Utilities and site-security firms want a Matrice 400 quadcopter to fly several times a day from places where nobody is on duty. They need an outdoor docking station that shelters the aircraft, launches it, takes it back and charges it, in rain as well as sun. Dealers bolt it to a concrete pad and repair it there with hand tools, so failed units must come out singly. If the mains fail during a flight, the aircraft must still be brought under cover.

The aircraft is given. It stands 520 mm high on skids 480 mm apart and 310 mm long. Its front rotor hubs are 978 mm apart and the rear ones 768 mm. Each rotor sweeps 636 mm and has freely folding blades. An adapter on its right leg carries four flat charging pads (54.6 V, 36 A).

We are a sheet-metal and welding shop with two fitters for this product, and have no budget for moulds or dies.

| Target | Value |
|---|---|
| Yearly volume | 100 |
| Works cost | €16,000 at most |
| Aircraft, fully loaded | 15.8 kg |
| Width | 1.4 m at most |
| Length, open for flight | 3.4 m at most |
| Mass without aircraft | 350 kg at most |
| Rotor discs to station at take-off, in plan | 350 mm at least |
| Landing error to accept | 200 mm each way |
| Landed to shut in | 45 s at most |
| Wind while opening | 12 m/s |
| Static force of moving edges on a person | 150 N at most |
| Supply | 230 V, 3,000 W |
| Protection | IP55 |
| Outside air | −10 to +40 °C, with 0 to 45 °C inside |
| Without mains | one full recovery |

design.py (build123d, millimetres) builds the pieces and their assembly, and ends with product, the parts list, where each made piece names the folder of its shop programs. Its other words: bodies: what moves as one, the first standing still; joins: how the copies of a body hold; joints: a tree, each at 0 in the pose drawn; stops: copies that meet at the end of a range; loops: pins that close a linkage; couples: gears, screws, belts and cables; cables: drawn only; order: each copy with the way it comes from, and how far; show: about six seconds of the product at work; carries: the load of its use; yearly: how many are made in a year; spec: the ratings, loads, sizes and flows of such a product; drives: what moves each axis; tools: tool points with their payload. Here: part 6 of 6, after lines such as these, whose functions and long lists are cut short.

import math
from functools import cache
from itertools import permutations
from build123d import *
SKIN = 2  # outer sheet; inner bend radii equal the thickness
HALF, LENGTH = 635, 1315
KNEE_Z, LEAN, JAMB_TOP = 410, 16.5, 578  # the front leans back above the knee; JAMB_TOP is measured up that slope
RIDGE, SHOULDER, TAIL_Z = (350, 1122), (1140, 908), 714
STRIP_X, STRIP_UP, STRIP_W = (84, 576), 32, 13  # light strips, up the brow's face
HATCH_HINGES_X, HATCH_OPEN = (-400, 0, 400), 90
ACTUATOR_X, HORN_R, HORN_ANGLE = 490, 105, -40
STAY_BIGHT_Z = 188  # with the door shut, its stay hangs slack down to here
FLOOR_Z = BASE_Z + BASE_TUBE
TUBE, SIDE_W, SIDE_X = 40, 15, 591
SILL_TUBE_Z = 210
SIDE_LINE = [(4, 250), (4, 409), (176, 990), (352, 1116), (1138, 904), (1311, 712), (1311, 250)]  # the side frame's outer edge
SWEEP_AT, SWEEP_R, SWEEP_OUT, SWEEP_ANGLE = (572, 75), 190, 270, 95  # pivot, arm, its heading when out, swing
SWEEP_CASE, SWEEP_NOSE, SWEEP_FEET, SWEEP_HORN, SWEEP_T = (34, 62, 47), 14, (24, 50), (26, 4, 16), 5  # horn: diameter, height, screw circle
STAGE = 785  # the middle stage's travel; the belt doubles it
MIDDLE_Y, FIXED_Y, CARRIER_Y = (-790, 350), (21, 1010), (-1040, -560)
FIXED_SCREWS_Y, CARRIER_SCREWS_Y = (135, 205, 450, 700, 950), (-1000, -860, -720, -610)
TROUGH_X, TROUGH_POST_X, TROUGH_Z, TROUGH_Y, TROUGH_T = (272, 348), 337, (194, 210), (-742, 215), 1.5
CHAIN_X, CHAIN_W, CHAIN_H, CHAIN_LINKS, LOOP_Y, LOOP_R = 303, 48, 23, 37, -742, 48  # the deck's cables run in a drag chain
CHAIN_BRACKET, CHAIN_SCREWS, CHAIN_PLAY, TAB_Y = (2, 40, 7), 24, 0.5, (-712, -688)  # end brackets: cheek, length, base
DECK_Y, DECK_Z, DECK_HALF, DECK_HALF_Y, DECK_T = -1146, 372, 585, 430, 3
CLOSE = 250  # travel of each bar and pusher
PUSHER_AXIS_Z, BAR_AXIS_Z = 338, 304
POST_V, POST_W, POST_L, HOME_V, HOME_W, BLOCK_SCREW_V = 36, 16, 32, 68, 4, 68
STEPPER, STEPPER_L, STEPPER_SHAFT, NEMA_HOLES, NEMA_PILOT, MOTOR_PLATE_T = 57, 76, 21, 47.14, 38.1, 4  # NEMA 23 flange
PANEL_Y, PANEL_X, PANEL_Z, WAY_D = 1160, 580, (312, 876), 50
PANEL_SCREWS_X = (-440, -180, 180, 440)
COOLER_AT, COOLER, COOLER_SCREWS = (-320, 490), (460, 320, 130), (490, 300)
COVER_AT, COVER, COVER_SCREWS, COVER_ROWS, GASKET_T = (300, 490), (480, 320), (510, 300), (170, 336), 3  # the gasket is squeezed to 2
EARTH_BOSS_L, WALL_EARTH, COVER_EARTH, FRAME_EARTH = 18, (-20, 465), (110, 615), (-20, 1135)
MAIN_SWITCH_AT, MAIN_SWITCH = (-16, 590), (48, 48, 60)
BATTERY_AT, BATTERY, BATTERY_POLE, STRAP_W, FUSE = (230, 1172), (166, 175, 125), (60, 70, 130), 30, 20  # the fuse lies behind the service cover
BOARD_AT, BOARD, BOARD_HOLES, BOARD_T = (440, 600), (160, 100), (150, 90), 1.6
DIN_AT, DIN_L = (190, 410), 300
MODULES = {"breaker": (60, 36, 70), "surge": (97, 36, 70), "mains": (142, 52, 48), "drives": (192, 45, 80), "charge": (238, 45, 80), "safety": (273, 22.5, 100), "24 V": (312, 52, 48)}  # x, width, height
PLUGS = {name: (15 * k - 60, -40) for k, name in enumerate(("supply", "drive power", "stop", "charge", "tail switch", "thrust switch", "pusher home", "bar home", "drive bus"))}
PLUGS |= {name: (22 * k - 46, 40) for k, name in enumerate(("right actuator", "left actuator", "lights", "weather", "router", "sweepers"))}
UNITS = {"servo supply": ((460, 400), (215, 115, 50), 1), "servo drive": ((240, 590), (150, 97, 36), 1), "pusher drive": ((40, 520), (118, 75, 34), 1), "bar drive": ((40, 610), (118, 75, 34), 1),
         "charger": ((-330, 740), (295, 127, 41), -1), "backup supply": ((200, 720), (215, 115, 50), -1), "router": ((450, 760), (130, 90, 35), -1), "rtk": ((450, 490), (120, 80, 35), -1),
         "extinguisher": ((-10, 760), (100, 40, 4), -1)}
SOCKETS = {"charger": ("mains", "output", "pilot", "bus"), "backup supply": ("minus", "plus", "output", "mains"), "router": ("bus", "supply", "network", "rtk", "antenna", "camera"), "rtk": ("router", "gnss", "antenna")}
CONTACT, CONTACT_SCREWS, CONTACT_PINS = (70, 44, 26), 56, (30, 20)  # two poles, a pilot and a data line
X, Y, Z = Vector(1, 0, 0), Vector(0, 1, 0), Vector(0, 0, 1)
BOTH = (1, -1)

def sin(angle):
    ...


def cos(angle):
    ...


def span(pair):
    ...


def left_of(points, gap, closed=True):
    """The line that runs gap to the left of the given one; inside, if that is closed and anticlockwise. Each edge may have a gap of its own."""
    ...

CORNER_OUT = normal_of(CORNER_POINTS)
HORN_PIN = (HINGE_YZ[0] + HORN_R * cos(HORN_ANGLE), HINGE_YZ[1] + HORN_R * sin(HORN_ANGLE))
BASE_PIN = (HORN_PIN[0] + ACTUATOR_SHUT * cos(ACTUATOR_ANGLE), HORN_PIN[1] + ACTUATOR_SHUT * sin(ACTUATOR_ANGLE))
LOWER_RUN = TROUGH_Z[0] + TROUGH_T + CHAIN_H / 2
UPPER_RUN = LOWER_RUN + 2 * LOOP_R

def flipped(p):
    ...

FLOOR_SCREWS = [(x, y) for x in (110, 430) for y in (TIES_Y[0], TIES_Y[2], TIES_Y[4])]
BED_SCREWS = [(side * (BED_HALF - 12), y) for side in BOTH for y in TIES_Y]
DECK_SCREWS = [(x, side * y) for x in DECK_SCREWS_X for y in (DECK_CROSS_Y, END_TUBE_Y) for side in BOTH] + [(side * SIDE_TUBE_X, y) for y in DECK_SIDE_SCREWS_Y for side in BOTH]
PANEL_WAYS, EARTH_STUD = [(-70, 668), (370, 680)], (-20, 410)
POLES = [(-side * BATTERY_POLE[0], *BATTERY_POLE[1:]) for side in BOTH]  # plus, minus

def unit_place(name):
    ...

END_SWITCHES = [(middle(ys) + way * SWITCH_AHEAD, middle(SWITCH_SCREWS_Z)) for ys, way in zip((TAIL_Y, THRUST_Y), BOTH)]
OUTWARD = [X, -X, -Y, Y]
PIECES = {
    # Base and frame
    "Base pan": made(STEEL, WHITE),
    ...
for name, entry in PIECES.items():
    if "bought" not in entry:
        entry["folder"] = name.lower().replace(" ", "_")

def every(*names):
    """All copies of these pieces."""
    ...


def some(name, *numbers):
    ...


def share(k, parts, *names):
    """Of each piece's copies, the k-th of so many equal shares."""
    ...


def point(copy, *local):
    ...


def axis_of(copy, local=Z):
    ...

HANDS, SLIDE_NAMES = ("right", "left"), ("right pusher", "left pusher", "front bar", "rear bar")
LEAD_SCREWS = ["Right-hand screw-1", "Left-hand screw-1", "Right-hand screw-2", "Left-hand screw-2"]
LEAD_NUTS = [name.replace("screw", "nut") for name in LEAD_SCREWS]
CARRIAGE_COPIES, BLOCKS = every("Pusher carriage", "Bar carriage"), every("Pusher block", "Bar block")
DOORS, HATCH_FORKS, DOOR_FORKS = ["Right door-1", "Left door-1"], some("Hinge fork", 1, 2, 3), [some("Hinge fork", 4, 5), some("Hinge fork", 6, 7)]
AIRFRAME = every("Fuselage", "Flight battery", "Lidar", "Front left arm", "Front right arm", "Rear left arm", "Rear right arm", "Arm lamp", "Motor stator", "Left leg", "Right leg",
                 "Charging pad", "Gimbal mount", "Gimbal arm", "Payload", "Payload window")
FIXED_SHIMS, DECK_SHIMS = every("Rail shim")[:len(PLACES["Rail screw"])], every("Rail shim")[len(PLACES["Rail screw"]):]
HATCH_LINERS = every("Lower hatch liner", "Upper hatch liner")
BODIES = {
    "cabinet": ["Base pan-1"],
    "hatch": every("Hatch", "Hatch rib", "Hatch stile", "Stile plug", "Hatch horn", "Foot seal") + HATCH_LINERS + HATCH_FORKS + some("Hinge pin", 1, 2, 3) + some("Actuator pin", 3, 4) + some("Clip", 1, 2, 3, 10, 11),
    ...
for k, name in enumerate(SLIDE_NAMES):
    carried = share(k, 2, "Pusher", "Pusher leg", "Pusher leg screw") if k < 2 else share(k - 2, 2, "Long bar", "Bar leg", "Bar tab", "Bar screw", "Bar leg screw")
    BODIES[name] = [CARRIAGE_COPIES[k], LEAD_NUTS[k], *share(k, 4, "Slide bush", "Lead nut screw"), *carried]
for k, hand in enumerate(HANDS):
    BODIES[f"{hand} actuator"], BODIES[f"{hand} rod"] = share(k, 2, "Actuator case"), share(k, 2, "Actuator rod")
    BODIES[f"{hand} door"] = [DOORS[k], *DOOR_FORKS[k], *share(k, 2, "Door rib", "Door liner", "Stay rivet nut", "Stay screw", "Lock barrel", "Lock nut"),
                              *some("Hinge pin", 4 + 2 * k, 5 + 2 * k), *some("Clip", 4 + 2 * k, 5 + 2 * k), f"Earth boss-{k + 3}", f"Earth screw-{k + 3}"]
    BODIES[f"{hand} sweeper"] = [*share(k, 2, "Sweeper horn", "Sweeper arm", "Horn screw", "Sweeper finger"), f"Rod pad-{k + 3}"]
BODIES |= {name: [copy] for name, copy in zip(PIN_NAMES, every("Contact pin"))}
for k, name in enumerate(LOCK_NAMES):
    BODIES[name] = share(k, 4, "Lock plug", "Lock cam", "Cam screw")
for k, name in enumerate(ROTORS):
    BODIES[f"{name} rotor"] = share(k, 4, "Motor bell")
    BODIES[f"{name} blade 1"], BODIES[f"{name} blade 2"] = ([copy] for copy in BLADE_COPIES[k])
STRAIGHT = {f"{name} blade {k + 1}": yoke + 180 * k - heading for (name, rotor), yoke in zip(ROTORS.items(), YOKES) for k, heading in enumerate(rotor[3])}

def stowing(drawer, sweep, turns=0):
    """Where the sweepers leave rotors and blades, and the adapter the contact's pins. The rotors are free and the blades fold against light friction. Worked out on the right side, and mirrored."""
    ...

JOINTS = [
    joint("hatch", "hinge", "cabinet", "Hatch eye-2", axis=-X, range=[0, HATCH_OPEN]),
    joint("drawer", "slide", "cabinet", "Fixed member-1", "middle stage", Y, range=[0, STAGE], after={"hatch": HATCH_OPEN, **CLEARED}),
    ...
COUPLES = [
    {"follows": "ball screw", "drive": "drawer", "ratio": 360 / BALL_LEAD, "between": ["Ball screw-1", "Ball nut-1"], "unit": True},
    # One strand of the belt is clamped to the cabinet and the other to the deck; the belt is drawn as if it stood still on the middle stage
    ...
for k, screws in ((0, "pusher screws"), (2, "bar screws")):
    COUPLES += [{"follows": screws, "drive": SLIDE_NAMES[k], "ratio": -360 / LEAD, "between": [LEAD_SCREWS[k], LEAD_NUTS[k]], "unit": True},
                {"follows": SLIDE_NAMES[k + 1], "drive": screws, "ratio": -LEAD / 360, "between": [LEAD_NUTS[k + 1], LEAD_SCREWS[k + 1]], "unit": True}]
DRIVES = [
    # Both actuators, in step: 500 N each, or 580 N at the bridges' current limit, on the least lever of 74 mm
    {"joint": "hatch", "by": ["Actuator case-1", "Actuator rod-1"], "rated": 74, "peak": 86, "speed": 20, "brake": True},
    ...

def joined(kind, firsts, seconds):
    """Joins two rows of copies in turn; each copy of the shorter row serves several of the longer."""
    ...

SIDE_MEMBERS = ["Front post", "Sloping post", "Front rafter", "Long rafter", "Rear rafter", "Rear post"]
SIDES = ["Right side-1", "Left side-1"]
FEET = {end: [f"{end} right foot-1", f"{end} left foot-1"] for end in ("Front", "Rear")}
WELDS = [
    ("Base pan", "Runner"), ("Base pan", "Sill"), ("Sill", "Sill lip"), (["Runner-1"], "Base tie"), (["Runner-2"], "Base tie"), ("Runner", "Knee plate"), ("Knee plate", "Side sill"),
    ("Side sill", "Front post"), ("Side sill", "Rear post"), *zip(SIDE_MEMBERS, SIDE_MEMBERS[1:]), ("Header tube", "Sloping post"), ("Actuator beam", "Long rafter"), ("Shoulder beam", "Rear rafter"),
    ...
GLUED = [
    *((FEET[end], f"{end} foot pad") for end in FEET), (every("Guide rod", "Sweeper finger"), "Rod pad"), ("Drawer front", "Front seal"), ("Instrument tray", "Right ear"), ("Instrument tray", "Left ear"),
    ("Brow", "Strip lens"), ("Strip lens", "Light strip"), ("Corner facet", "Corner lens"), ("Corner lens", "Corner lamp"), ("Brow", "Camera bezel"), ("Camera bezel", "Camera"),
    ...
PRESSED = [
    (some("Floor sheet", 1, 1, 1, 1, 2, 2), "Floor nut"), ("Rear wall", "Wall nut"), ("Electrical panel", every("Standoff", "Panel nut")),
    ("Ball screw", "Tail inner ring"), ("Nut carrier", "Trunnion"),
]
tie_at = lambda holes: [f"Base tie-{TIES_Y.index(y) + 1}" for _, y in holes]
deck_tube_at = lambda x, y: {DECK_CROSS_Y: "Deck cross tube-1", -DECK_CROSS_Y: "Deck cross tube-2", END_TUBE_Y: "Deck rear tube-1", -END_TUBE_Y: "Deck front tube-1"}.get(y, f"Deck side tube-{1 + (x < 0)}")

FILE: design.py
CRIMPED = [  # rivet nuts, which are upset behind the wall
    (tie_at(2 * FLOOR_SCREWS), "Floor rivet nut"), (tie_at(BED_SCREWS), "Bed rivet nut"), ([deck_tube_at(*hole) for hole in DECK_SCREWS], "Deck rivet nut"), ("Front rib", "Front rivet nut"),
    (every("Panel beam", "Shoulder beam") * len(PANEL_SCREWS_X), "Panel rivet nut"), ("Panel beam", "Earth rivet nut"), (some("Door rib", 1, 3), "Stay rivet nut"),
]
CLAMPED = [
    ("Bellows coupling", "Ball screw"), ("Bellows coupling", "Servo shaft"), (some("Clamp coupling", 1, 2, 3, 4), LEAD_SCREWS),
    (some("Clamp coupling", 1, 5, 3, 4), "Stepper shaft"), (some("Clamp coupling", 2, 5), "Link shaft"), ("Stop collar", "Guide shaft"),
]
SNAPPED = [("DIN rail", every("Main breaker", "Surge protector", "Safety relay", "Contactor", "Terminal row")), (every("Hinge pin", "Actuator pin"), "Clip")]
JOINS = [join for kind, pairs in (("weld", WELDS), ("glue", GLUED), ("press", PRESSED), ("crimp", CRIMPED), ("clamp", CLAMPED), ("snap", SNAPPED), ("rests", [("Drag chain", "Cable trough")]))
         for pair in pairs for join in joined(kind, *pair)]


# ================================================================ Order of assembly
def put(copies, way=Z, travel=100, **more):
    """One step for all these copies."""
    return [{"put": every(copies) if isinstance(copies, str) and copies[0] != "@" else [copies] if isinstance(copies, str) else copies, "from": tuple(way), "travel": travel} | more]


def each(copies, way=Z, travel=100):
    """A step for each copy."""
    return [step for copy in (every(copies) if isinstance(copies, str) else copies) for step in put([copy], way, travel)]


def along(copies, travel=20, local=Z):
    """Each copy comes along its own axis; those that come from one side share a step."""
    ways = {}
    for copy in every(copies) if isinstance(copies, str) else copies:
        ways.setdefault(axis_of(copy, local), []).append(copy)
    return [step for way, row in ways.items() for step in put(row, way, travel)]


def singly(copies, travel=20, local=Z):
    return [step for copy in (every(copies) if isinstance(copies, str) else copies) for step in along([copy], travel, local)]


def by_path(copies, *moves):
    return [{"put": [copies] if isinstance(copies, str) else copies, "path": [tuple(move) for move in moves if Vector(move).length]}]


def through_mouth(copies, travel, local=Z, back=0):
    """Fitted inside the closed cabinet: each is brought in under the hatch, and from behind where something stands in its way."""
    steps = []
    for copy in every(copies) if isinstance(copies, str) else copies:
        first = Vector(axis_of(copy, local)) * travel
        x, y, z = Vector(point(copy)) + first + Y * back
        steps += by_path(copy, first, Y * back, X * (max(-REACH_X, min(REACH_X, x)) - x), Z * (REACH_Z - z), Y * (-300 - y))
    return steps


def through_rear(copies, travel, local=Z):
    """Fitted to the rear posts, through the openings for cooler and cover."""
    steps = []
    for copy in copies:
        first = Vector(axis_of(copy, local)) * travel
        x, y, z = Vector(point(copy)) + first
        steps += by_path(copy, first, X * (math.copysign(COVER_AT[0] + 160, x) - x), Z * (COVER_AT[1] - z), Y * (LENGTH + 80 - y))
    return steps


def from_below(copies, travel, local=Z):
    """Fitted behind the brow of the shell, which is open below."""
    return [step for copy in every(copies) for step in by_path(copy, Vector(axis_of(copy, local)) * travel, Y * 120, -Z * 900)]


def sideways(name, travel=60, inward=False):
    """The right copies come from +x and the left ones from -x, or the other way round."""
    return [step for k, side in enumerate(BOTH) for step in put(share(k, 2, name), X * (-side if inward else side), travel)]


def group(name, *steps):
    return [{"group": name, "steps": [step for row in steps for step in row]}]


def foot_steps(end, k):
    name, out = f"{end} {HANDS[k]} foot".lower(), X * BOTH[k]
    part = lambda word: share(k, 2, f"{end} foot {word}")
    return group(name, put([FEET[end][k]]), put(part("face"), out, 20), put(part("pocket"), out, 160), put(part("plate"), Z, 30), put(part("pad"), -Z, 20)) + put(f"@{name}", -Z, 50)


def slide_steps(k):
    """A centring slide is strung together along its axis."""
    way, pair = OUTWARD[k], lambda *names: share(k, 4, *names)
    rings = lambda j: some("Slide inner ring", 2 * k + j + 1) + some("Slide outer ring", 2 * k + j + 1)
    name, (inner_nut, outer_nut) = SLIDE_NAMES[k], share(k // 2, 2, "Home switch nut")
    switch = put(share(k // 2, 2, "Home switch"), -way, 50) + put([inner_nut], way, 20) + put([outer_nut], -way, 40)
    return (group(f"{name} carriage", put([CARRIAGE_COPIES[k]]), along(pair("Slide bush"), 35), put([LEAD_NUTS[k], LEAD_SCREWS[k]], -way, 360), along(pair("Lead nut screw")))
            + group(f"{name} outer end", put([BLOCKS[2 * k + 1]]), put(rings(1), -way, 15))
            + group(f"{name} slide", put([BLOCKS[2 * k]]), put(rings(0), way, 15), switch * (k % 2), put(pair("Guide shaft"), way, 15), put(pair("Stop collar"), way, 360), put(f"@{name} carriage", way, 380),
                    put(pair("Stop ring"), way, 30), put(f"@{name} outer end", way, 20), put([f"Clamp coupling-{k + 1}"], -way, 20), [] if k % 2 else motor_steps(k // 2, way)))


def end_steps(k):
    """Buffer and end switch of a bearing block."""
    pair, (inner_nut, outer_nut) = lambda name: share(k, 2, name), share(k, 2, "End switch nut")
    return along(pair("Buffer")) + put(pair("Switch plate"), X, 20) + along(pair("Switch plate screw")) + put(pair("End switch"), X, 30) + put([inner_nut], -X, 20) + put([outer_nut], X, 50)


def sweeper_steps(k):
    pair, name = lambda *names: share(k, 2, *names), f"{HANDS[k]} sweeper"
    return (group(name, put(pair("Sweeper arm")), put(pair("Sweeper finger")), put([f"Rod pad-{k + 3}"], Z, 130))
            + put(pair("Sweeper case", "Sweeper horn"), X * -BOTH[k], 60) + along(pair("Shelf screw")) + put(f"@{name}", Z, 30) + along(pair("Horn screw")))


def motor_steps(k, way):
    pair = lambda *names: share(k, 2, *names)
    return put(pair("Motor post"), -way, 20) + put(f"@motor {k + 1}", -way, 30) + along(pair("Post screw"), 80)


def hinge_steps(numbers, eyes, clip_way):
    return [step for n, eye in zip(numbers, eyes) for step in put([eye], clip_way, 30) + along(some("Hinge pin", n), 35, -Z) + put(some("Clip", n), clip_way, 20)]


def earth_steps(number):
    return along(some("Earth boss", number)) + along(some("Earth screw", number))


def door_steps(k):
    inward, name = X * -BOTH[k], f"{HANDS[k]} door"
    pair = lambda piece: share(k, 2, piece)
    return group(name, put([DOORS[k]]), put(pair("Door rib"), inward, 30), put(DOOR_FORKS[k], inward, 30), earth_steps(k + 3),
                 put(pair("Door liner"), inward, 40), along(pair("Stay rivet nut")), along(pair("Stay screw")), put(pair("Lock barrel") + pair("Lock plug"), -inward, 40), along(pair("Lock nut"), 30),
                 hinge_steps((4 + 2 * k, 5 + 2 * k), pair("Door eye"), inward), put(some("Thin nut", 4 + 2 * k, 5 + 2 * k), inward, 25)) + put(f"@{name}", -inward, 60)


OUT_OF_SLOPE, REACH_X, REACH_Z = Vector(0, -cos(LEAN), sin(LEAN)), 540, 365
ORDER = [
    # The frame, welded in a jig
    *put("Base pan"), *put("Runner"), *put("Base tie"), *put("Sill", -Y), *put("Sill lip", -Y), *put("Knee plate"), *put("Gusset cheek", Z, 200), *put("Gusset cover", Z, 200),
    *put("Rail beam", Z, 150), *put("Beam plug", -Y, 30), *put("Panel beam"), *put("Side sill"), *(step for name in SIDE_MEMBERS for step in sideways(name)),
    *put("Header tube", Z, 150), *put("Actuator beam"), *put("Shoulder beam"), *put("Actuator lug", -Z), *sideways("Guide rod", 60, True), *sideways("Sweeper shelf", 60, True),
    *put("Boom post"), *put("Contact boom"), *put("Boom plate", -Y, 30),
    *sideways("Beam sleeve", 55, True), *sideways("Post sleeve", 25), *along("Header sleeve", 45, -Z),
    *(step for end in FEET for k in (0, 1) for step in foot_steps(end, k)), *singly("Foot washer", 220), *singly("Foot bolt", 220),
    *put(some("Rod pad", 1, 2), -Z, 130), *along("Post pad"), *put("Beam cap", -Y, 20), *along("Cap screw"),
    *singly(every("Floor rivet nut", "Bed rivet nut", "Panel rivet nut", "Earth rivet nut", "Frame earth screw")), *put("Drain plug", -Z, 10),
    # Floor and drive
    *(step for k, hand in enumerate(HANDS) for step in group(f"{hand} floor", put(share(k, 2, "Floor sheet")), put(some("Floor nut", *((1, 2, 3, 4), (5, 6))[k]), -Z, 10)) + by_path(f"@{hand} floor", Z * 8, -Y * 1400)),
    *singly("Floor screw"),
    *group("thrust end", put("Thrust block"), put("Thrust shim", Y, 25), put(["Thrust inner ring-1", "Thrust outer ring-1"], Y, 25), put(["Thrust inner ring-2", "Thrust outer ring-2"], Y, 15), put("Bearing cap", Y, 15), along("Bearing cap screw"), end_steps(1)),
    *group("tail end", put("Tail block"), put(every("Tail inner ring", "Tail outer ring"), Y, 15), end_steps(0)),
    *group("carrier", put("Nut carrier"), along("Trunnion")),
    *group("screw", put(every("Ball screw", "Ball nut")), put("@carrier", -Y, 90), along("Ball nut screw", 25), put("@thrust end", Y, 80), put("Bearing nut", Y, 35), put("Bellows coupling", Y, 30), put("@tail end", -Y, 50)),
    *group("drive", put("Drive bed"), put("@screw"), along("Pedestal screw"), put("Servo plate"), along("Servo plate screw"), put(every("Servo case", "Servo shaft"), Y, 40), along("Servo screw", 140), put("Belt anchor")),
    *by_path("@drive", Z * 12, -Y * 1400), *(step for copy in every("Bed screw") for step in by_path(copy, Z * 21, X * point(copy)[0], Z * 200)),
    # Rails, middle stage and belt
    *(step for k, side in enumerate(BOTH) for step in put(share(k, 2, "Fixed member", "Middle member", "Deck member"), X * -side, 60)), *put(FIXED_SHIMS), *along("Rail screw", 65),
    *group("bridge", put("Cable bridge"), put(["Chain bracket-1"], -Z, 30), along(some("Chain screw", 1, 2))), *put("@bridge"), *singly(some("Floor fitting screw", 1, 2)),
    *group("rear crossbar", put("Rear crossbar"), put(every("Drive cheek", "Idler cheek"), -Z)), *put("@rear crossbar"), *along("Rear crossbar screw"),
    *group("trough", put("Cable trough"), put(every("Short hanger", "Long hanger"))), *by_path("@trough", -Y * 1100), *along(["Hanger screw-2"]),
    *group("front crossbar", put("Front crossbar"), put("Jack lug")), *put("@front crossbar", -Y, 120), *along("Front crossbar screw"), *along(["Hanger screw-1"]),
    *put("Idler block"), *along("Idler washer"), *along("Idler screw", 35), *group("jack", put("Jack screw"), put("Jack nut", -Y, 50)), *put("@jack", Y, 50),
    *(step for k in (0, 1) for step in by_path(share(k, 2, "Idler wheel", "Idler core"), -X * 40, -Y * 400)),
    {"put": ["Belt-1"], "in_place": "threaded"},  # an open length, led under the front crossbar and round both idlers
    *(step for copy in every("Idler guard") for step in by_path(copy, -X * 40, -Y * 400)), *singly("Axle screw", 50), *put(["Belt clamp-1"], -X, 60), *along("Anchor screw", 60),
    # The deck is built on a bench
    *(step for k in (0, 1) for step in group(f"motor {k + 1}", put(share(k, 2, "Stepper case", "Stepper shaft")), along(share(k, 2, "Motor plate"), 30), along(share(k, 2, "Stepper screw")))),
    *(step for k in range(4) for step in slide_steps(k)),
    *group("pusher drive", put("@right pusher slide"), put(["Clamp coupling-5"], -X, 20), put("Link shaft", -X, 20), put("@left pusher slide", -X, 20)),
    *group("bar drive", put("@front bar slide"), put("@rear bar slide", Y, 20)),
    *(step for k, hand in enumerate(HANDS) for step in group(f"{hand} pusher", put(share(k, 2, "Pusher")), put(share(k, 2, "Pusher leg"), -Z, 30))),
    *(step for k in range(4) for step in group(f"bar leg {k + 1}", put(share(k, 4, "Bar leg")), put(share(k, 4, "Bar tab"), Z, 20))),

    *(step for k, name in enumerate(SLIDE_NAMES[2:]) for step in group(name, put(share(k, 2, "Long bar")), *(put(f"@bar leg {2 * k + j}", -Z, 30) for j in (1, 2)), along(share(k, 2, "Bar screw")))),
    *group("front", put("Drawer front"), put("Front rib", Y, 30), along("Front rivet nut"), put("Front seal", Y, 30)),
    *group("deck", put("Deck side tube"), put("Deck cross tube"), put("Deck front tube", -Y), put("Deck rear tube", Y), put("Deck bearer", -Z), put("Cable tab", -X), put("Belt bracket", Y),
           along("Deck tube plug", 20, -Z), put("Block tab", -Z), along("Deck rivet nut"), put(["Chain bracket-2"], Y, 60), along(some("Chain screw", 3, 4)), along(DECK_SHIMS),
           put("@pusher drive"), put("Block shim"), along("Pusher block screw", 45),
           put("@bar drive", -Z), along("Bar block screw", 45), put("@front", -Y, 40), along("Front screw", 50), put("Deck plate", Z, 60), along("Deck screw"), put("No-step mark", Z, 60),
           *(put(f"@{name}", Z, 120) for name in SLIDE_NAMES[2:]), along("Bar leg screw", 13)),
    *put("@deck", Z, 150),
    *(step for copy in every("Bearer screw") for y in [point(copy)[1]] for step in by_path(copy, Vector(axis_of(copy)) * 120, *([-Z * 150] if y < TROUGH_Y[0] else [Y * (CARRIER_Y[1] - y), Z * 150]))),
    *each(some("Belt clamp", 2, 3), -X, 60), *along("Clamp screw", 17), {"put": ["Drag chain-1"], "in_place": "threaded"},
    # Electrics
    *(step for k, hand in enumerate(HANDS) for step in group(f"{hand} battery", put(share(k, 2, "Battery")), put(share(k, 2, "Battery strap"), Z, 140)) + by_path(f"@{hand} battery", Z * 4, -Y * 250, Z * 150, X * (130 * BOTH[k]), Z * 900)),
    *singly(some("Floor fitting screw", 3, 4, 5, 6), 12),
    *group("panel", put("Electrical panel"), put("Standoff", -Y, 15), along("Panel nut", 15), put("Grommet", Y, 15), put("Air collar", Y, 15), along("Earth stud"), along("Earth nut"), put("DIN rail", Y, 20), along("DIN screw"),
           *(along(name, 20) for name in ("Servo supply", "Servo drive", "Stepper drive", "Charger", "Backup supply", "Router", "RTK base", "Extinguisher")), along(every("Unit screw", "Ear screw"), 12),
           along(every("Main breaker", "Surge protector", "Safety relay", "Contactor", "Terminal row")), along("Controller board"), along("Board screw")),
    *put("@panel", Y, 400), *along("Panel screw"), *along("Battery fuse", 10), *put(every("Charging contact", "Contact pin"), -Y, 40), *along("Contact screw"), *sweeper_steps(0), *sweeper_steps(1),
    *(step for k in (0, 1) for step in by_path(share(k, 2, "Actuator case", "Actuator rod"), -Z * 200, -Y * 600)), *singly(some("Actuator pin", 1, 2), 35, -Z), *each(some("Clip", 8, 9), -Z, 20),
    # The shell is welded, coated and fitted out, then lowered over the frame
    *group("shell", put("Roof"), put("Brow", -Y), put("Instrument tray"), put("Tray end", -Z, 30), put("Rear wall", Y), *(put([copy], X * side) for copy, side in zip(SIDES, BOTH)), put("Header strip", OUT_OF_SLOPE * -1, 20),
           put(["Corner facet-1"], CORNER_OUT, 30), put(["Corner facet-2"], flipped(CORNER_OUT), 30), *(sideways(name, 40, True) for name in ("Front reveal", "Rear reveal", "Door land", "Shell boss")),
           earth_steps(1), along("Wall nut", 10), put("Right ear"), put("Left ear"), from_below("Strip lens", 15, -Z), from_below("Light strip", 15, -Z), put(["Corner lens-1"], -CORNER_OUT, 15), put(["Corner lens-2"], -flipped(CORNER_OUT), 15),
           put(["Corner lamp-1"], -CORNER_OUT, 15), put(["Corner lamp-2"], -flipped(CORNER_OUT), 15), along("Camera bezel"), from_below("Bezel screw", 12), from_below("Camera", 15, -Z),
           put(every("Antenna", "GNSS antenna", "Air sensor", "Rain sensor", "Rain dome", "Wind body", "Wind cups"), Z, 30), along("Stud nut"), along("Stop button"), along("Stop contacts", 20, -Z),
           along("Main switch"), along("Main contacts", 20, -Z), along("Gland"), along("Gland nut"), along(every("Front liner", "Roof liner", "Tail liner"), 60, -Z)),
    *put("@shell", Z, 1000),
    *(step for name, travel, way in (("Shell shim", 45, Y), ("Wide washer", 20, Z), ("Shell screw", 40, Z))
      for step in through_mouth(some(name, 1, 2, 3, 6, 7, 8), travel, way) + through_rear(some(name, 4, 5, 9, 10), travel, way)),
    *({"put": [copy], "in_place": "poured"} for copy in every("Seam sealant", "Jamb sealant")), *put("Hatch seal", OUT_OF_SLOPE, 20), *put("Corner seal", -Y, 30), *sideways("Door seal"), *sideways("Door accent"),
    *put(some("Switch nut", 1), X, 30), *put(some("Switch nut", 3), -X, 30), *along("Door switch", 55), *put(some("Switch nut", 2), -X, 40), *put(some("Switch nut", 4), X, 40),
    # Hatch and actuators; the doors go on last, so that the nuts inside can be reached
    *group("hatch", put("Hatch"), *(put(copies, -OUT_OF_SLOPE, 30) for copies in ("Hatch rib", "Hatch stile", "Hatch horn", HATCH_FORKS, "Stile plug", HATCH_LINERS)),
           hinge_steps((1, 2, 3), every("Hatch eye"), -OUT_OF_SLOPE), put(some("Thin nut", 1, 2, 3), -OUT_OF_SLOPE, 65), along("Foot seal", 20, -Y)),
    {"put": ["@hatch"], "from": tuple(OUT_OF_SLOPE), "travel": 130}, *through_mouth(some("Wide washer", 11, 12, 13) + some("Hinge nut", 1, 2, 3), 20),
    *through_mouth(some("Actuator pin", 3, 4), 50, -Z), *through_mouth(some("Clip", 10, 11), 20, -X),
    *door_steps(0), *door_steps(1), *through_mouth(some("Hinge nut", 4, 5, 6, 7), 20), *through_mouth("Lock cam", 5, -Z, 50), *through_mouth("Cam screw", 12),
    *put("Cooler", Y, 150), *put("Cover gasket", Y, 20), *group("cover", put("Service cover"), earth_steps(2)), *put("@cover", Y, 40), *along("Wall screw"),
    *put(AIRFRAME + every("Motor bell", "Left blade", "Right blade"), Z, 200),
    *(step for k, name in enumerate(SLIDE_NAMES[:2]) for step in by_path(f"@{name}", OUTWARD[k] * 60, Z * 70, OUTWARD[k] * 400)), *singly("Pusher leg screw", 13),
]


BEND, to = 4, dict  # radius, in diameters
LANES_X, CHAIN_LANES_X, FLOOR_RUN, DECK_RUN = (93, 102, 110, 117), [CHAIN_X + x for x in (-14, -5, 4, 12)], FLOOR_Z + 12, 329
RAFTER_X, ROW, PASS_Z = SIDE_X + SIDE_W / 2, 6, 760  # tied in rows under the right rafter, after passing the panel's edge
GREY_SHEATH, EARTH, ORANGE = "grey plastic", "#7ab428 plastic", "#e8731a plastic"


def cable(d, *steps, finish="black rubber"):
    """Each step is a corner, the coordinates that change up to the next corner, the body that the next corners are tied to, or their radius."""
    body, radius, corners, through = "cabinet", BEND * d, [], []
    for step in steps:
        if isinstance(step, str):
            body = step
        elif isinstance(step, int):
            radius = step
        else:
            corners.append((body, radius, Vector(*(dict(zip("xyz", corners[-1][2])) | step).values()) if isinstance(step, dict) else Vector(step)))
    ways = [(b - a).normalized() for (*_, a), (*_, b) in zip(corners, corners[1:])]
    for (body, radius, corner), before, after in zip(corners, [ways[0], *ways], [*ways, ways[-1]]):
        back = radius * math.tan(math.radians(before.get_angle(after) / 2))
        for p, way in ((corner - before * back, before), (corner + after * back, after)):
            if not through or (p - Vector(through[-1][1])).length > 0.5:
                through.append([body, tuple(p), tuple(way)])
    return {"d": d, "finish": finish, "through": through}


def link(d, *stations, finish=GREY_SHEATH):
    """Wiring on the panel: from a terminal out to a depth y, across, and in again to the next terminal or through a grommet."""
    steps = [stations[0]]
    for a, y, b in zip(stations[0::2], stations[1::2], stations[2::2]):
        square = min(abs(a[0] - b[0]), abs(a[2] - b[2])) >= 2 * BEND * d
        steps += [to(y=y), *[to(z=b[2])] * square, (b[0], y, b[2])]
    return cable(d, *steps, stations[-1], finish=finish)


def terminal(name, k):
    length, wide, high = UNITS[name][1]
    return tuple((unit_place(name) * Pos(length / 2 - 7, 10 * k - 5 * (wide // 10 - 3), high / 2 + 10)).position)


def port(name, use):
    (length, wide, high), row = UNITS[name][1], SOCKETS[name]
    return tuple((unit_place(name) * Pos(length / 2 - 7, wide * ((row.index(use) + 0.5) / len(row) - 0.5), high / 2 + 10)).position)


def pole(x, end):
    """A terminal of the main switch, at its upper (1) or lower (-1) end."""
    return MAIN_SWITCH_AT[0] + x, LENGTH - 45, MAIN_SWITCH_AT[1] + end * MAIN_SWITCH[1] / 2


def clamp(name, x, end):
    """A terminal of a module on the rail, at its upper (1) or lower (-1) end."""
    return MODULES[name][0] + x, PANEL_Y + SKIN + MODULES[name][2] - 22, DIN_AT[1] + 33 * end


def plug(name):
    return point("Controller board-1", *PLUGS[name], BOARD_T)


def grommet(k, angle):
    return PANEL_WAYS[k][0] + 12 * cos(angle), PANEL_Y, PANEL_WAYS[k][1] + 12 * sin(angle)


def to_floor(start, y, z, x):
    """From the back of the panel down to a lane on the floor."""
    return [start, to(y=y), to(z=z), to(x=x), to(z=FLOOR_RUN)]


def to_deck(k, d, start, y, z):
    """Along the floor, over the trough's wall, through the drag chain, and round behind its moving end to run forward under the deck."""
    over, lane = TROUGH_Z[1] + 14, CHAIN_LANES_X[k]
    return [*to_floor(start, y, z, LANES_X[k]), to(y=520), to(y=420, z=over), to(y=290 + 9 * k), to(x=lane), to(y=250), to(y=200, z=LOWER_RUN),
            "middle stage", LOOP_R, to(y=LOOP_Y - LOOP_R), to(z=UPPER_RUN), "deck", BEND * d, to(y=TAB_Y[1] + 40 + 9 * k), to(x=2 * CHAIN_X - CHAIN_W - 45 - lane), on_deck(380), to(y=DECK_Y + 300, z=DECK_RUN)]


def rafter(row, *ys, side=1):
    """Corners of a row under the rafters."""
    front, ridge, rear = left_of(SIDE_LINE, -TUBE - 4 - ROW * row, closed=False)[2:5]
    height = lambda y, end: ridge[1] + (end[1] - ridge[1]) * (y - ridge[0]) / (end[0] - ridge[0])
    corners = [(y, height(y, rear if y > ridge[0] else front)) for y in ys]
    return [(side * RAFTER_X, y, z) for y, z in ([corners[0], ridge, corners[1]] if ys[1] < ridge[0] else corners)]


def overhead(row, name, y):
    """From a plug of the board, past the panel's edge and along the rafter to y."""
    rise = 1120 - ROW * row
    return [plug(name), to(y=1200), to(z=PASS_Z - ROW * row), to(x=RAFTER_X), to(y=rise), *rafter(row, rise, y)]


def radio(row, start, y):
    rise = 1120 - ROW * row
    return [start, to(y=rise), to(x=RAFTER_X), *rafter(row, rise, y)]


def stud(copy, x=0):
    return point(copy, x, 0, -14)


def hung(d, a, b, way):
    """A short lead between two terminals that face the same way."""
    return cable(d, a, Vector(a) + Vector(way), Vector(b) + Vector(way), b)


def on_deck(y):
    return to(y=DECK_Y + y)


def actuator_lead(k, row, y):
    case = f"Actuator case-{k + 1}"
    return cable(5, *overhead(row, f"{HANDS[k]} actuator", y), to(x=point(case)[0]), f"{HANDS[k]} actuator", point(case, 0, -36, BASE_PIN[0] - y), point(case, 0, -36, 20))


def door_switch_lead(k, y):
    tail = point(f"Door switch-{k + 1}", 0, 0, -50)
    return cable(4, tail, to(x=BOTH[k] * 555), to(z=SILL_TUBE_Z + 8), to(y=y), to(z=316 - 10 * k), to(x=clamp("safety", 4 * BOTH[k], -1)[0]), to(z=clamp("safety", 0, -1)[2]), clamp("safety", 4 * BOTH[k], -1))


def door_bond(k):
    """It hangs from the door in a loop that pays out as the door opens."""
    end = point("Frame earth screw-1", BOTH[k] * 4, 0, 2.5)
    return cable(4, f"{HANDS[k]} door", point(f"Earth screw-{k + 3}", 0, 0, 6), to(x=BOTH[k] * 575), "cabinet", to(z=SILL_TUBE_Z + 70), to(x=BOTH[k] * 520), to(y=end[1] - 25, z=end[2]), to(x=end[0] + BOTH[k] * 60), end, finish=EARTH)


def lamp_lead(k, out):
    strip_at, back = lambda z: point(f"Light strip-{k + 1}", BOTH[k] * (STRIP_END - 30), 0, z), Vector(point(f"Corner lamp-{k + 1}", 0, 0, -3)) - out * 3
    return cable(3, strip_at(-6), strip_at(-26), back - out * 18, back)


def sweeper_lead(k):
    """Along the rafters, for the left one across under the roof, and down behind the sloping post."""
    row, x, cross = 8 + k, BOTH[k] * RAFTER_X, 600
    knee, top = (Vector(x, *p) for p in left_of(SIDE_LINE, -TUBE - 4, closed=False)[1:3])
    along_roof = overhead(row, "sweepers", cross) + rafter(row, cross, 260, side=-1) if k else overhead(row, "sweepers", 260)
    return cable(4, *along_roof, top + (knee - top) * 0.15, top + (knee - top) * 0.87, point(f"Sweeper case-{k + 1}", BOTH[k] * SWEEP_CASE[0] / 2, 0, 12))


def to_contact(x, *start):
    """Down in front of the panel, along the boom, and into the contact's lower side."""
    beside = lambda out, along: point("Charging contact-1", x, out, along)
    return [*start, to(x=beside(28, 0)[0]), to(z=beside(28, 0)[2]), beside(28, -160), beside(65, -60), beside(65, CONTACT[2] / 2), beside(CONTACT[1] / 2, CONTACT[2] / 2)]


def door_stay(k):
    """A 3 mm steel rope, 524 between its eyes. It hangs slack behind the deck, and is taut with the door square to the shell, before it meets it."""
    end, side = point(f"Rail screw-{(k + 1) * len(FIXED_SCREWS_Y)}", 0, 0, 2), BOTH[k]
    return cable(3, f"{HANDS[k]} door", point(f"Stay screw-{k + 1}", 0, 0, 2), to(x=side * 575), "cabinet", to(y=end[1] + 35, z=400), to(x=side * 535, z=STAY_BIGHT_Z), to(x=side * 475, y=end[1]),
                 (end[0], end[1], end[2] - 7), finish="steel")


STRIP_END = span(STRIP_X) / 2 - 16
BEHIND_BROW = Vector(axis_of("Camera-1")) * -45
# 230 V, 16 A: gland, main switch, main breaker, fused mains terminals; from these the surge protector, the backup supply, the charger and the cooler.
# Earth goes on to the panel's stud, and from there to the frame, the shell, the service cover and both doors. Ring terminals and toothed washers are left undrawn
# 24 V, 20 A: backup supply with both batteries behind a 30 A fuse and the main switch's third pole, fused 24 V terminals; from these the controller, safety relay, router
#   and servo supply, and through the drive contactor both stepper drives, the controller's H-bridges and the sweepers. So the dock takes the aircraft in without mains.
# 48 V, 10.5 A: servo supply, drive contactor, servo drive; it feeds the servo and its brake by one cable and reads its encoder by another.
# 54.6 V, 36 A: charger, charge contactor, two 6 mm2 cores to the contact on the boom. The controller closes the contactor once the charger finds the battery on its pilot line.
# 5 V, 0.5 A: the controller's own converter, for its logic and the actuators' potentiometers.
# Each stepper and its encoder hang on one hybrid cable from their drive; each hatch actuator and its potentiometer on one from an H-bridge of the controller.
# The end and home switches are inputs of the controller, which also switches the lights. Its RS-485 bus runs to the drives, sweepers and charger, the weather sensors and the router.
# The stop button and both door switches open the safety relay, which drops the drive contactor. The camera and the RTK base hang on the router, which feeds them 24 V over their Ethernet leads.
# The RTK base has a coaxial lead to the GNSS antenna and another to the link antenna, which also serves the router.
CABLES = [
    # 230 V
    cable(10, point("Gland-1", 0, 0, 26), to(y=pole(0, -1)[1]), pole(-14, -1)),
    cable(8, pole(-14, 1), to(z=650), to(x=40), to(x=clamp("breaker", 0, -1)[0], z=clamp("breaker", 0, -1)[2]), clamp("breaker", 0, -1), finish=GREY_SHEATH),
    link(8, clamp("breaker", 0, 1), 1250, clamp("mains", -12, 1)),
    link(6, clamp("mains", -12, -1), 1244, clamp("surge", -16, -1)),
    link(7, clamp("mains", 20, 1), 1272, grommet(1, 180), 1090, port("backup supply", "mains")),
    link(8, port("charger", "mains"), 1090, grommet(0, 60), 1284, clamp("mains", 0, 1)),
    cable(7, clamp("mains", 0, -1), to(y=1292), to(x=-50), to(y=1230), to(x=COOLER_AT[0] + COOLER[0] / 2), finish=GREY_SHEATH),
    link(4, clamp("mains", 10, -1), 1246, point("Earth stud-1", 0, 0, -12), finish=EARTH),
    # Earth bonds: frame, shell, service cover and both doors; the doors' stays
    cable(4, point("Earth stud-1", 0, 0, 5), to(y=FRAME_EARTH[1]), point("Frame earth screw-1", 0, 0, 5), finish=EARTH),
    cable(4, point("Earth nut-1", 0, 4, 2), to(z=WALL_EARTH[1]), point("Earth screw-1", 0, 0, 6), finish=EARTH),
    cable(4, point("Earth screw-2", 0, 0, 6), to(y=1262), to(x=WALL_EARTH[0] + 40), to(z=COVER_AT[1] + 20), to(x=WALL_EARTH[0], y=point("Earth screw-1", 0, 0, 3)[1]), to(z=WALL_EARTH[1] + 5), finish=EARTH),
    door_bond(0), door_bond(1), door_stay(0), door_stay(1),
    # 48 V and the servo
    link(7, clamp("24 V", 4, -1), 1256, terminal("servo supply", 8)),
    link(7, terminal("servo supply", 3), 1282, clamp("drives", -14, -1)),
    link(7, clamp("drives", -14, 1), 1256, terminal("servo drive", 0)),
    cable(7, point("Servo case-1", 0, 42, -85), to(z=340), to(y=1225, z=480), to(z=terminal("servo drive", 3)[2]), to(x=terminal("servo drive", 3)[0]), terminal("servo drive", 3), finish=ORANGE),
    cable(6, point("Servo case-1", 0, 42, -125), to(z=420), to(y=1240, z=480), to(z=terminal("servo drive", 5)[2]), to(x=terminal("servo drive", 5)[0]), terminal("servo drive", 5)),
    # 24 V
    link(7, port("backup supply", "output"), 1080, grommet(1, 232), 1250, clamp("24 V", 20, 1)),
    cable(6, point("Battery fuse-1", 0, 0, FUSE), to(z=352), to(x=pole(14, -1)[0], y=pole(14, -1)[1]), pole(14, -1), finish="red plastic"),
    cable(6, pole(14, 1), to(z=grommet(1, 130)[2]), to(x=grommet(1, 130)[0]), to(y=1098), to(x=port("backup supply", "plus")[0], z=port("backup supply", "plus")[2]), port("backup supply", "plus"), finish="red plastic"),
    hung(6, point("Battery-1", *(Vector(POLES[1]) + Z * 3)), point("Battery-2", *(Vector(POLES[0]) + Z * 3)), Y * 44),
    cable(6, point("Battery-2", *(Vector(POLES[1]) + Z * 3)), to(x=-54), to(z=grommet(1, 283)[2]), to(x=grommet(1, 283)[0]), to(y=1098),
          to(x=port("backup supply", "minus")[0], z=port("backup supply", "minus")[2]), port("backup supply", "minus")),
    link(5, plug("supply"), 1226, clamp("24 V", 10, 1)),
    link(4, clamp("24 V", -20, -1), 1268, clamp("safety", 7, 1)),
    link(6, clamp("24 V", -8, -1), 1292, clamp("drives", 0, -1)),
    link(4, clamp("24 V", 0, 1), 1240, grommet(1, 334), 1100, port("router", "supply")),
    cable(4, port("router", "rtk"), to(y=1112), to(x=560), to(z=port("rtk", "router")[2]), to(x=port("rtk", "router")[0]), port("rtk", "router"), finish=GREY_SHEATH),
    link(5, plug("drive power"), 1300, clamp("drives", 14, 1)),
    link(5, clamp("drives", -4, 1), 1248, terminal("pusher drive", 0)),
    link(5, terminal("pusher drive", 4), 1212, terminal("bar drive", 1)),
    # Charging
    link(10, port("charger", "output"), 1080, grommet(0, 150), 1298, clamp("charge", 0, 1), finish=ORANGE),
    cable(10, *to_contact(-10, clamp("charge", 0, -1), to(y=1275), to(z=grommet(0, 330)[2]), to(x=grommet(0, 330)[0]), to(y=1110)), finish=ORANGE),
    cable(4, *to_contact(4, port("charger", "pilot"), to(y=1104)), finish=GREY_SHEATH),
    cable(6, "aircraft", point("Right leg-1", -135, 39, 205), to(y=DECK_Y + 70), point("Right leg-1", -100, 70, 415), point("Right leg-1", -68, 70, 415)),  # from the adapter to the flight battery
    link(4, plug("charge"), 1270, clamp("charge", 16, 1)),
    # Stop circuit
    cable(5, point("Stop contacts-1", 15, 0, -35), to(x=330), to(z=660), to(y=1290), to(z=clamp("safety", 0, 1)[2]), to(x=clamp("safety", 0, 1)[0]), clamp("safety", 0, 1), finish="yellow plastic"),
    door_switch_lead(0, 1298), door_switch_lead(1, 1298),
    link(4, clamp("safety", -7, 1), 1276, clamp("drives", 5, 1)),
    link(4, plug("stop"), 1278, clamp("safety", 8, -1)),
    # Data
    link(4, plug("drive bus"), 1212, terminal("servo drive", 2)),
    link(4, terminal("servo drive", 6), 1212, terminal("bar drive", 3)),
    link(4, terminal("bar drive", 0), 1222, terminal("pusher drive", 3)),
    link(4, terminal("bar drive", 4), 1230, grommet(0, 240), 1112, port("charger", "bus")),
    link(4, plug("router"), 1192, grommet(1, 78), 1108, port("router", "bus")),
    cable(6, point("Gland-2", 0, 0, 26), to(y=1278), to(z=grommet(1, 26)[2] - 60), to(x=grommet(1, 26)[0], z=grommet(1, 26)[2]), to(y=1062),
          to(x=port("router", "network")[0], z=port("router", "network")[2]), port("router", "network"), finish="blue plastic"),
    # End switches
    *(cable(4, *to_floor(plug(name), 1284 - 6 * k, 340 + 6 * k, 138 - 6 * k), to(y=y + 70), point(f"End switch-{k + 1}", 0, 0, -72), point(f"End switch-{k + 1}", 0, 0, -50))
      for k, (name, (y, _)) in enumerate(zip(("tail switch", "thrust switch"), END_SWITCHES))),
    # Deck
    cable(6, *to_deck(0, 6, terminal("pusher drive", 1), 1272, 290), on_deck(230), to(x=point("Stepper case-1", 0, 0, -58)[0]), point("Stepper case-1", STEPPER / 2 + 8, -9, -58)),
    cable(6, *to_deck(1, 6, terminal("bar drive", 2), 1232, 300), on_deck(220), to(x=135), on_deck(180), to(y=DECK_Y + 110, z=296), to(y=point("Stepper case-2", 0, 0, -58)[1]), point("Stepper case-2", STEPPER / 2 + 8, -8, -58)),
    cable(4, *to_deck(2, 4, plug("bar home"), 1280, 296), to(x=180, y=DECK_Y + 120, z=321), on_deck(52), to(x=-110), to(y=DECK_Y + 12, z=BAR_AXIS_Z + HOME_W), to(x=-HOME_V), point("Home switch-2", 0, 0, -50)),
    cable(4, *to_deck(3, 4, plug("pusher home"), 1274, 290), to(x=174, y=DECK_Y + 120, z=321), on_deck(58), to(x=-125), on_deck(-20), to(y=DECK_Y - HOME_V, z=PUSHER_AXIS_Z + HOME_W), point("Home switch-1", 0, 0, -50)),
    # Hatch, sweepers, roof and brow
    actuator_lead(0, 3, 560), actuator_lead(1, 2, 545), sweeper_lead(0), sweeper_lead(1),
    cable(4, *overhead(0, "weather", 410), to(x=stud("Rain sensor-1", 3)[0]), to(y=RIDGE[0]), stud("Rain sensor-1", 3)),
    hung(4, stud("Rain sensor-1", -3), stud("Air sensor-1", -3), -Z * 32), hung(4, stud("Air sensor-1", 3), stud("Wind body-1"), -Z * 20),
    cable(5, *radio(4, port("router", "antenna"), 400), to(x=stud("Antenna-1", 3)[0]), to(y=RIDGE[0]), stud("Antenna-1", 3)),
    cable(5, *radio(6, port("rtk", "antenna"), 410), to(x=stud("Antenna-1", -3)[0]), to(y=RIDGE[0]), stud("Antenna-1", -3)),
    cable(5, *radio(7, port("rtk", "gnss"), 420), to(x=stud("GNSS antenna-1")[0]), to(y=RIDGE[0]), stud("GNSS antenna-1")),
    cable(5, *radio(5, port("router", "camera"), 290), to(x=0), point("Camera-1", 0, 0, -75), point("Camera-1", 0, 0, -30), finish="blue plastic"),
    cable(3, *overhead(1, "lights", 280), to(x=500), point("Light strip-1", 170, 0, -50), point("Light strip-1", 170, 0, -6)),
    hung(3, point("Light strip-1", -STRIP_END, 0, -6), point("Light strip-2", STRIP_END, 0, -6), BEHIND_BROW + Z * 20),
    lamp_lead(0, CORNER_OUT), lamp_lead(1, flipped(CORNER_OUT)),
]

TURNS, DRAWER_STEPS, SWEEP_STEPS = 3, (300, 340, 380, 420, 460, 630, 645, 660, 680, 705, 740, STAGE - 10, STAGE), (80, 65, 50, 35, 20, 10, 0)
LANDED = {name: value for name, value in stowing(0, SWEEP_ANGLE, TURNS).items() if "rotor" in name}
product = {
    "name": "Drawer dock with quadcopter",
    "yearly": 100,
    "pieces": PIECES,
    "bodies": BODIES,
    "joins": JOINS,
    "joints": JOINTS,
    "loops": [{"between": [f"{hand} rod", "hatch"], "at": (side * ACTUATOR_X, *HORN_PIN), "axis": (1, 0, 0)} for hand, side in zip(HANDS, BOTH)],
    "stops": [{"joint": "drawer", "at": 0, "between": ["Nut carrier-1", "Buffer-1"]}, {"joint": "drawer", "at": STAGE, "between": ["Nut carrier-1", "Buffer-2"]},
              *({"joint": SLIDE_NAMES[k], "at": end, "between": [CARRIAGE_COPIES[k], f"{stop}-{2 * k + 1}"]} for k in (0, 2) for end, stop in ((0, "Stop collar"), (CLOSE, "Stop ring")))],
    "couples": COUPLES,
    "drives": DRIVES,
    "tools": [{"on": "Deck plate-1", "at": (0, DECK_Y, DECK_Z), "payload_kg": 15.8}],
    "cables": CABLES,
    "order": ORDER,
    "carries": [{"on": ["Deck plate-1"], "newtons": 155}],
    "show": [
        {"move": {"right pusher": CLOSE, "front bar": CLOSE}, "seconds": 0.6},
        {"move": {"flight": 450, **STRAIGHT, **{name: value / 2 for name, value in LANDED.items()}}, "seconds": 0.8},
        {"move": {"flight": 0, **LANDED}, "seconds": 0.8},
        {"move": {"front bar": 0, "hatch": HATCH_OPEN}, "seconds": 0.7},
        {"move": {"right pusher": 0, "right sweeper": SWEEP_ANGLE, "left sweeper": SWEEP_ANGLE}, "seconds": 0.6},
        *({"move": stowing(drawer, SWEEP_ANGLE, TURNS), "seconds": round((drawer - before) / 400, 2), "steady": True} for before, drawer in zip((0, *DRAWER_STEPS), DRAWER_STEPS)),
        *({"move": stowing(STAGE, sweep, TURNS), "seconds": 0.12, "steady": True} for sweep in SWEEP_STEPS),
        {"move": {"hatch": 0}, "seconds": 0.7},
    ],
    # The cooler's heater lies inside it, behind its fan: 500 W warm 150 m3 an hour by 10 K, and its thermostat holds the outlet under 60 C
    "spec": {"grams": 280000, "volts": 230, "watts": 3000, "ip": 55, "hot": {"Cooler-1": 60}, "size": [2 * HALF, None, None]},
}
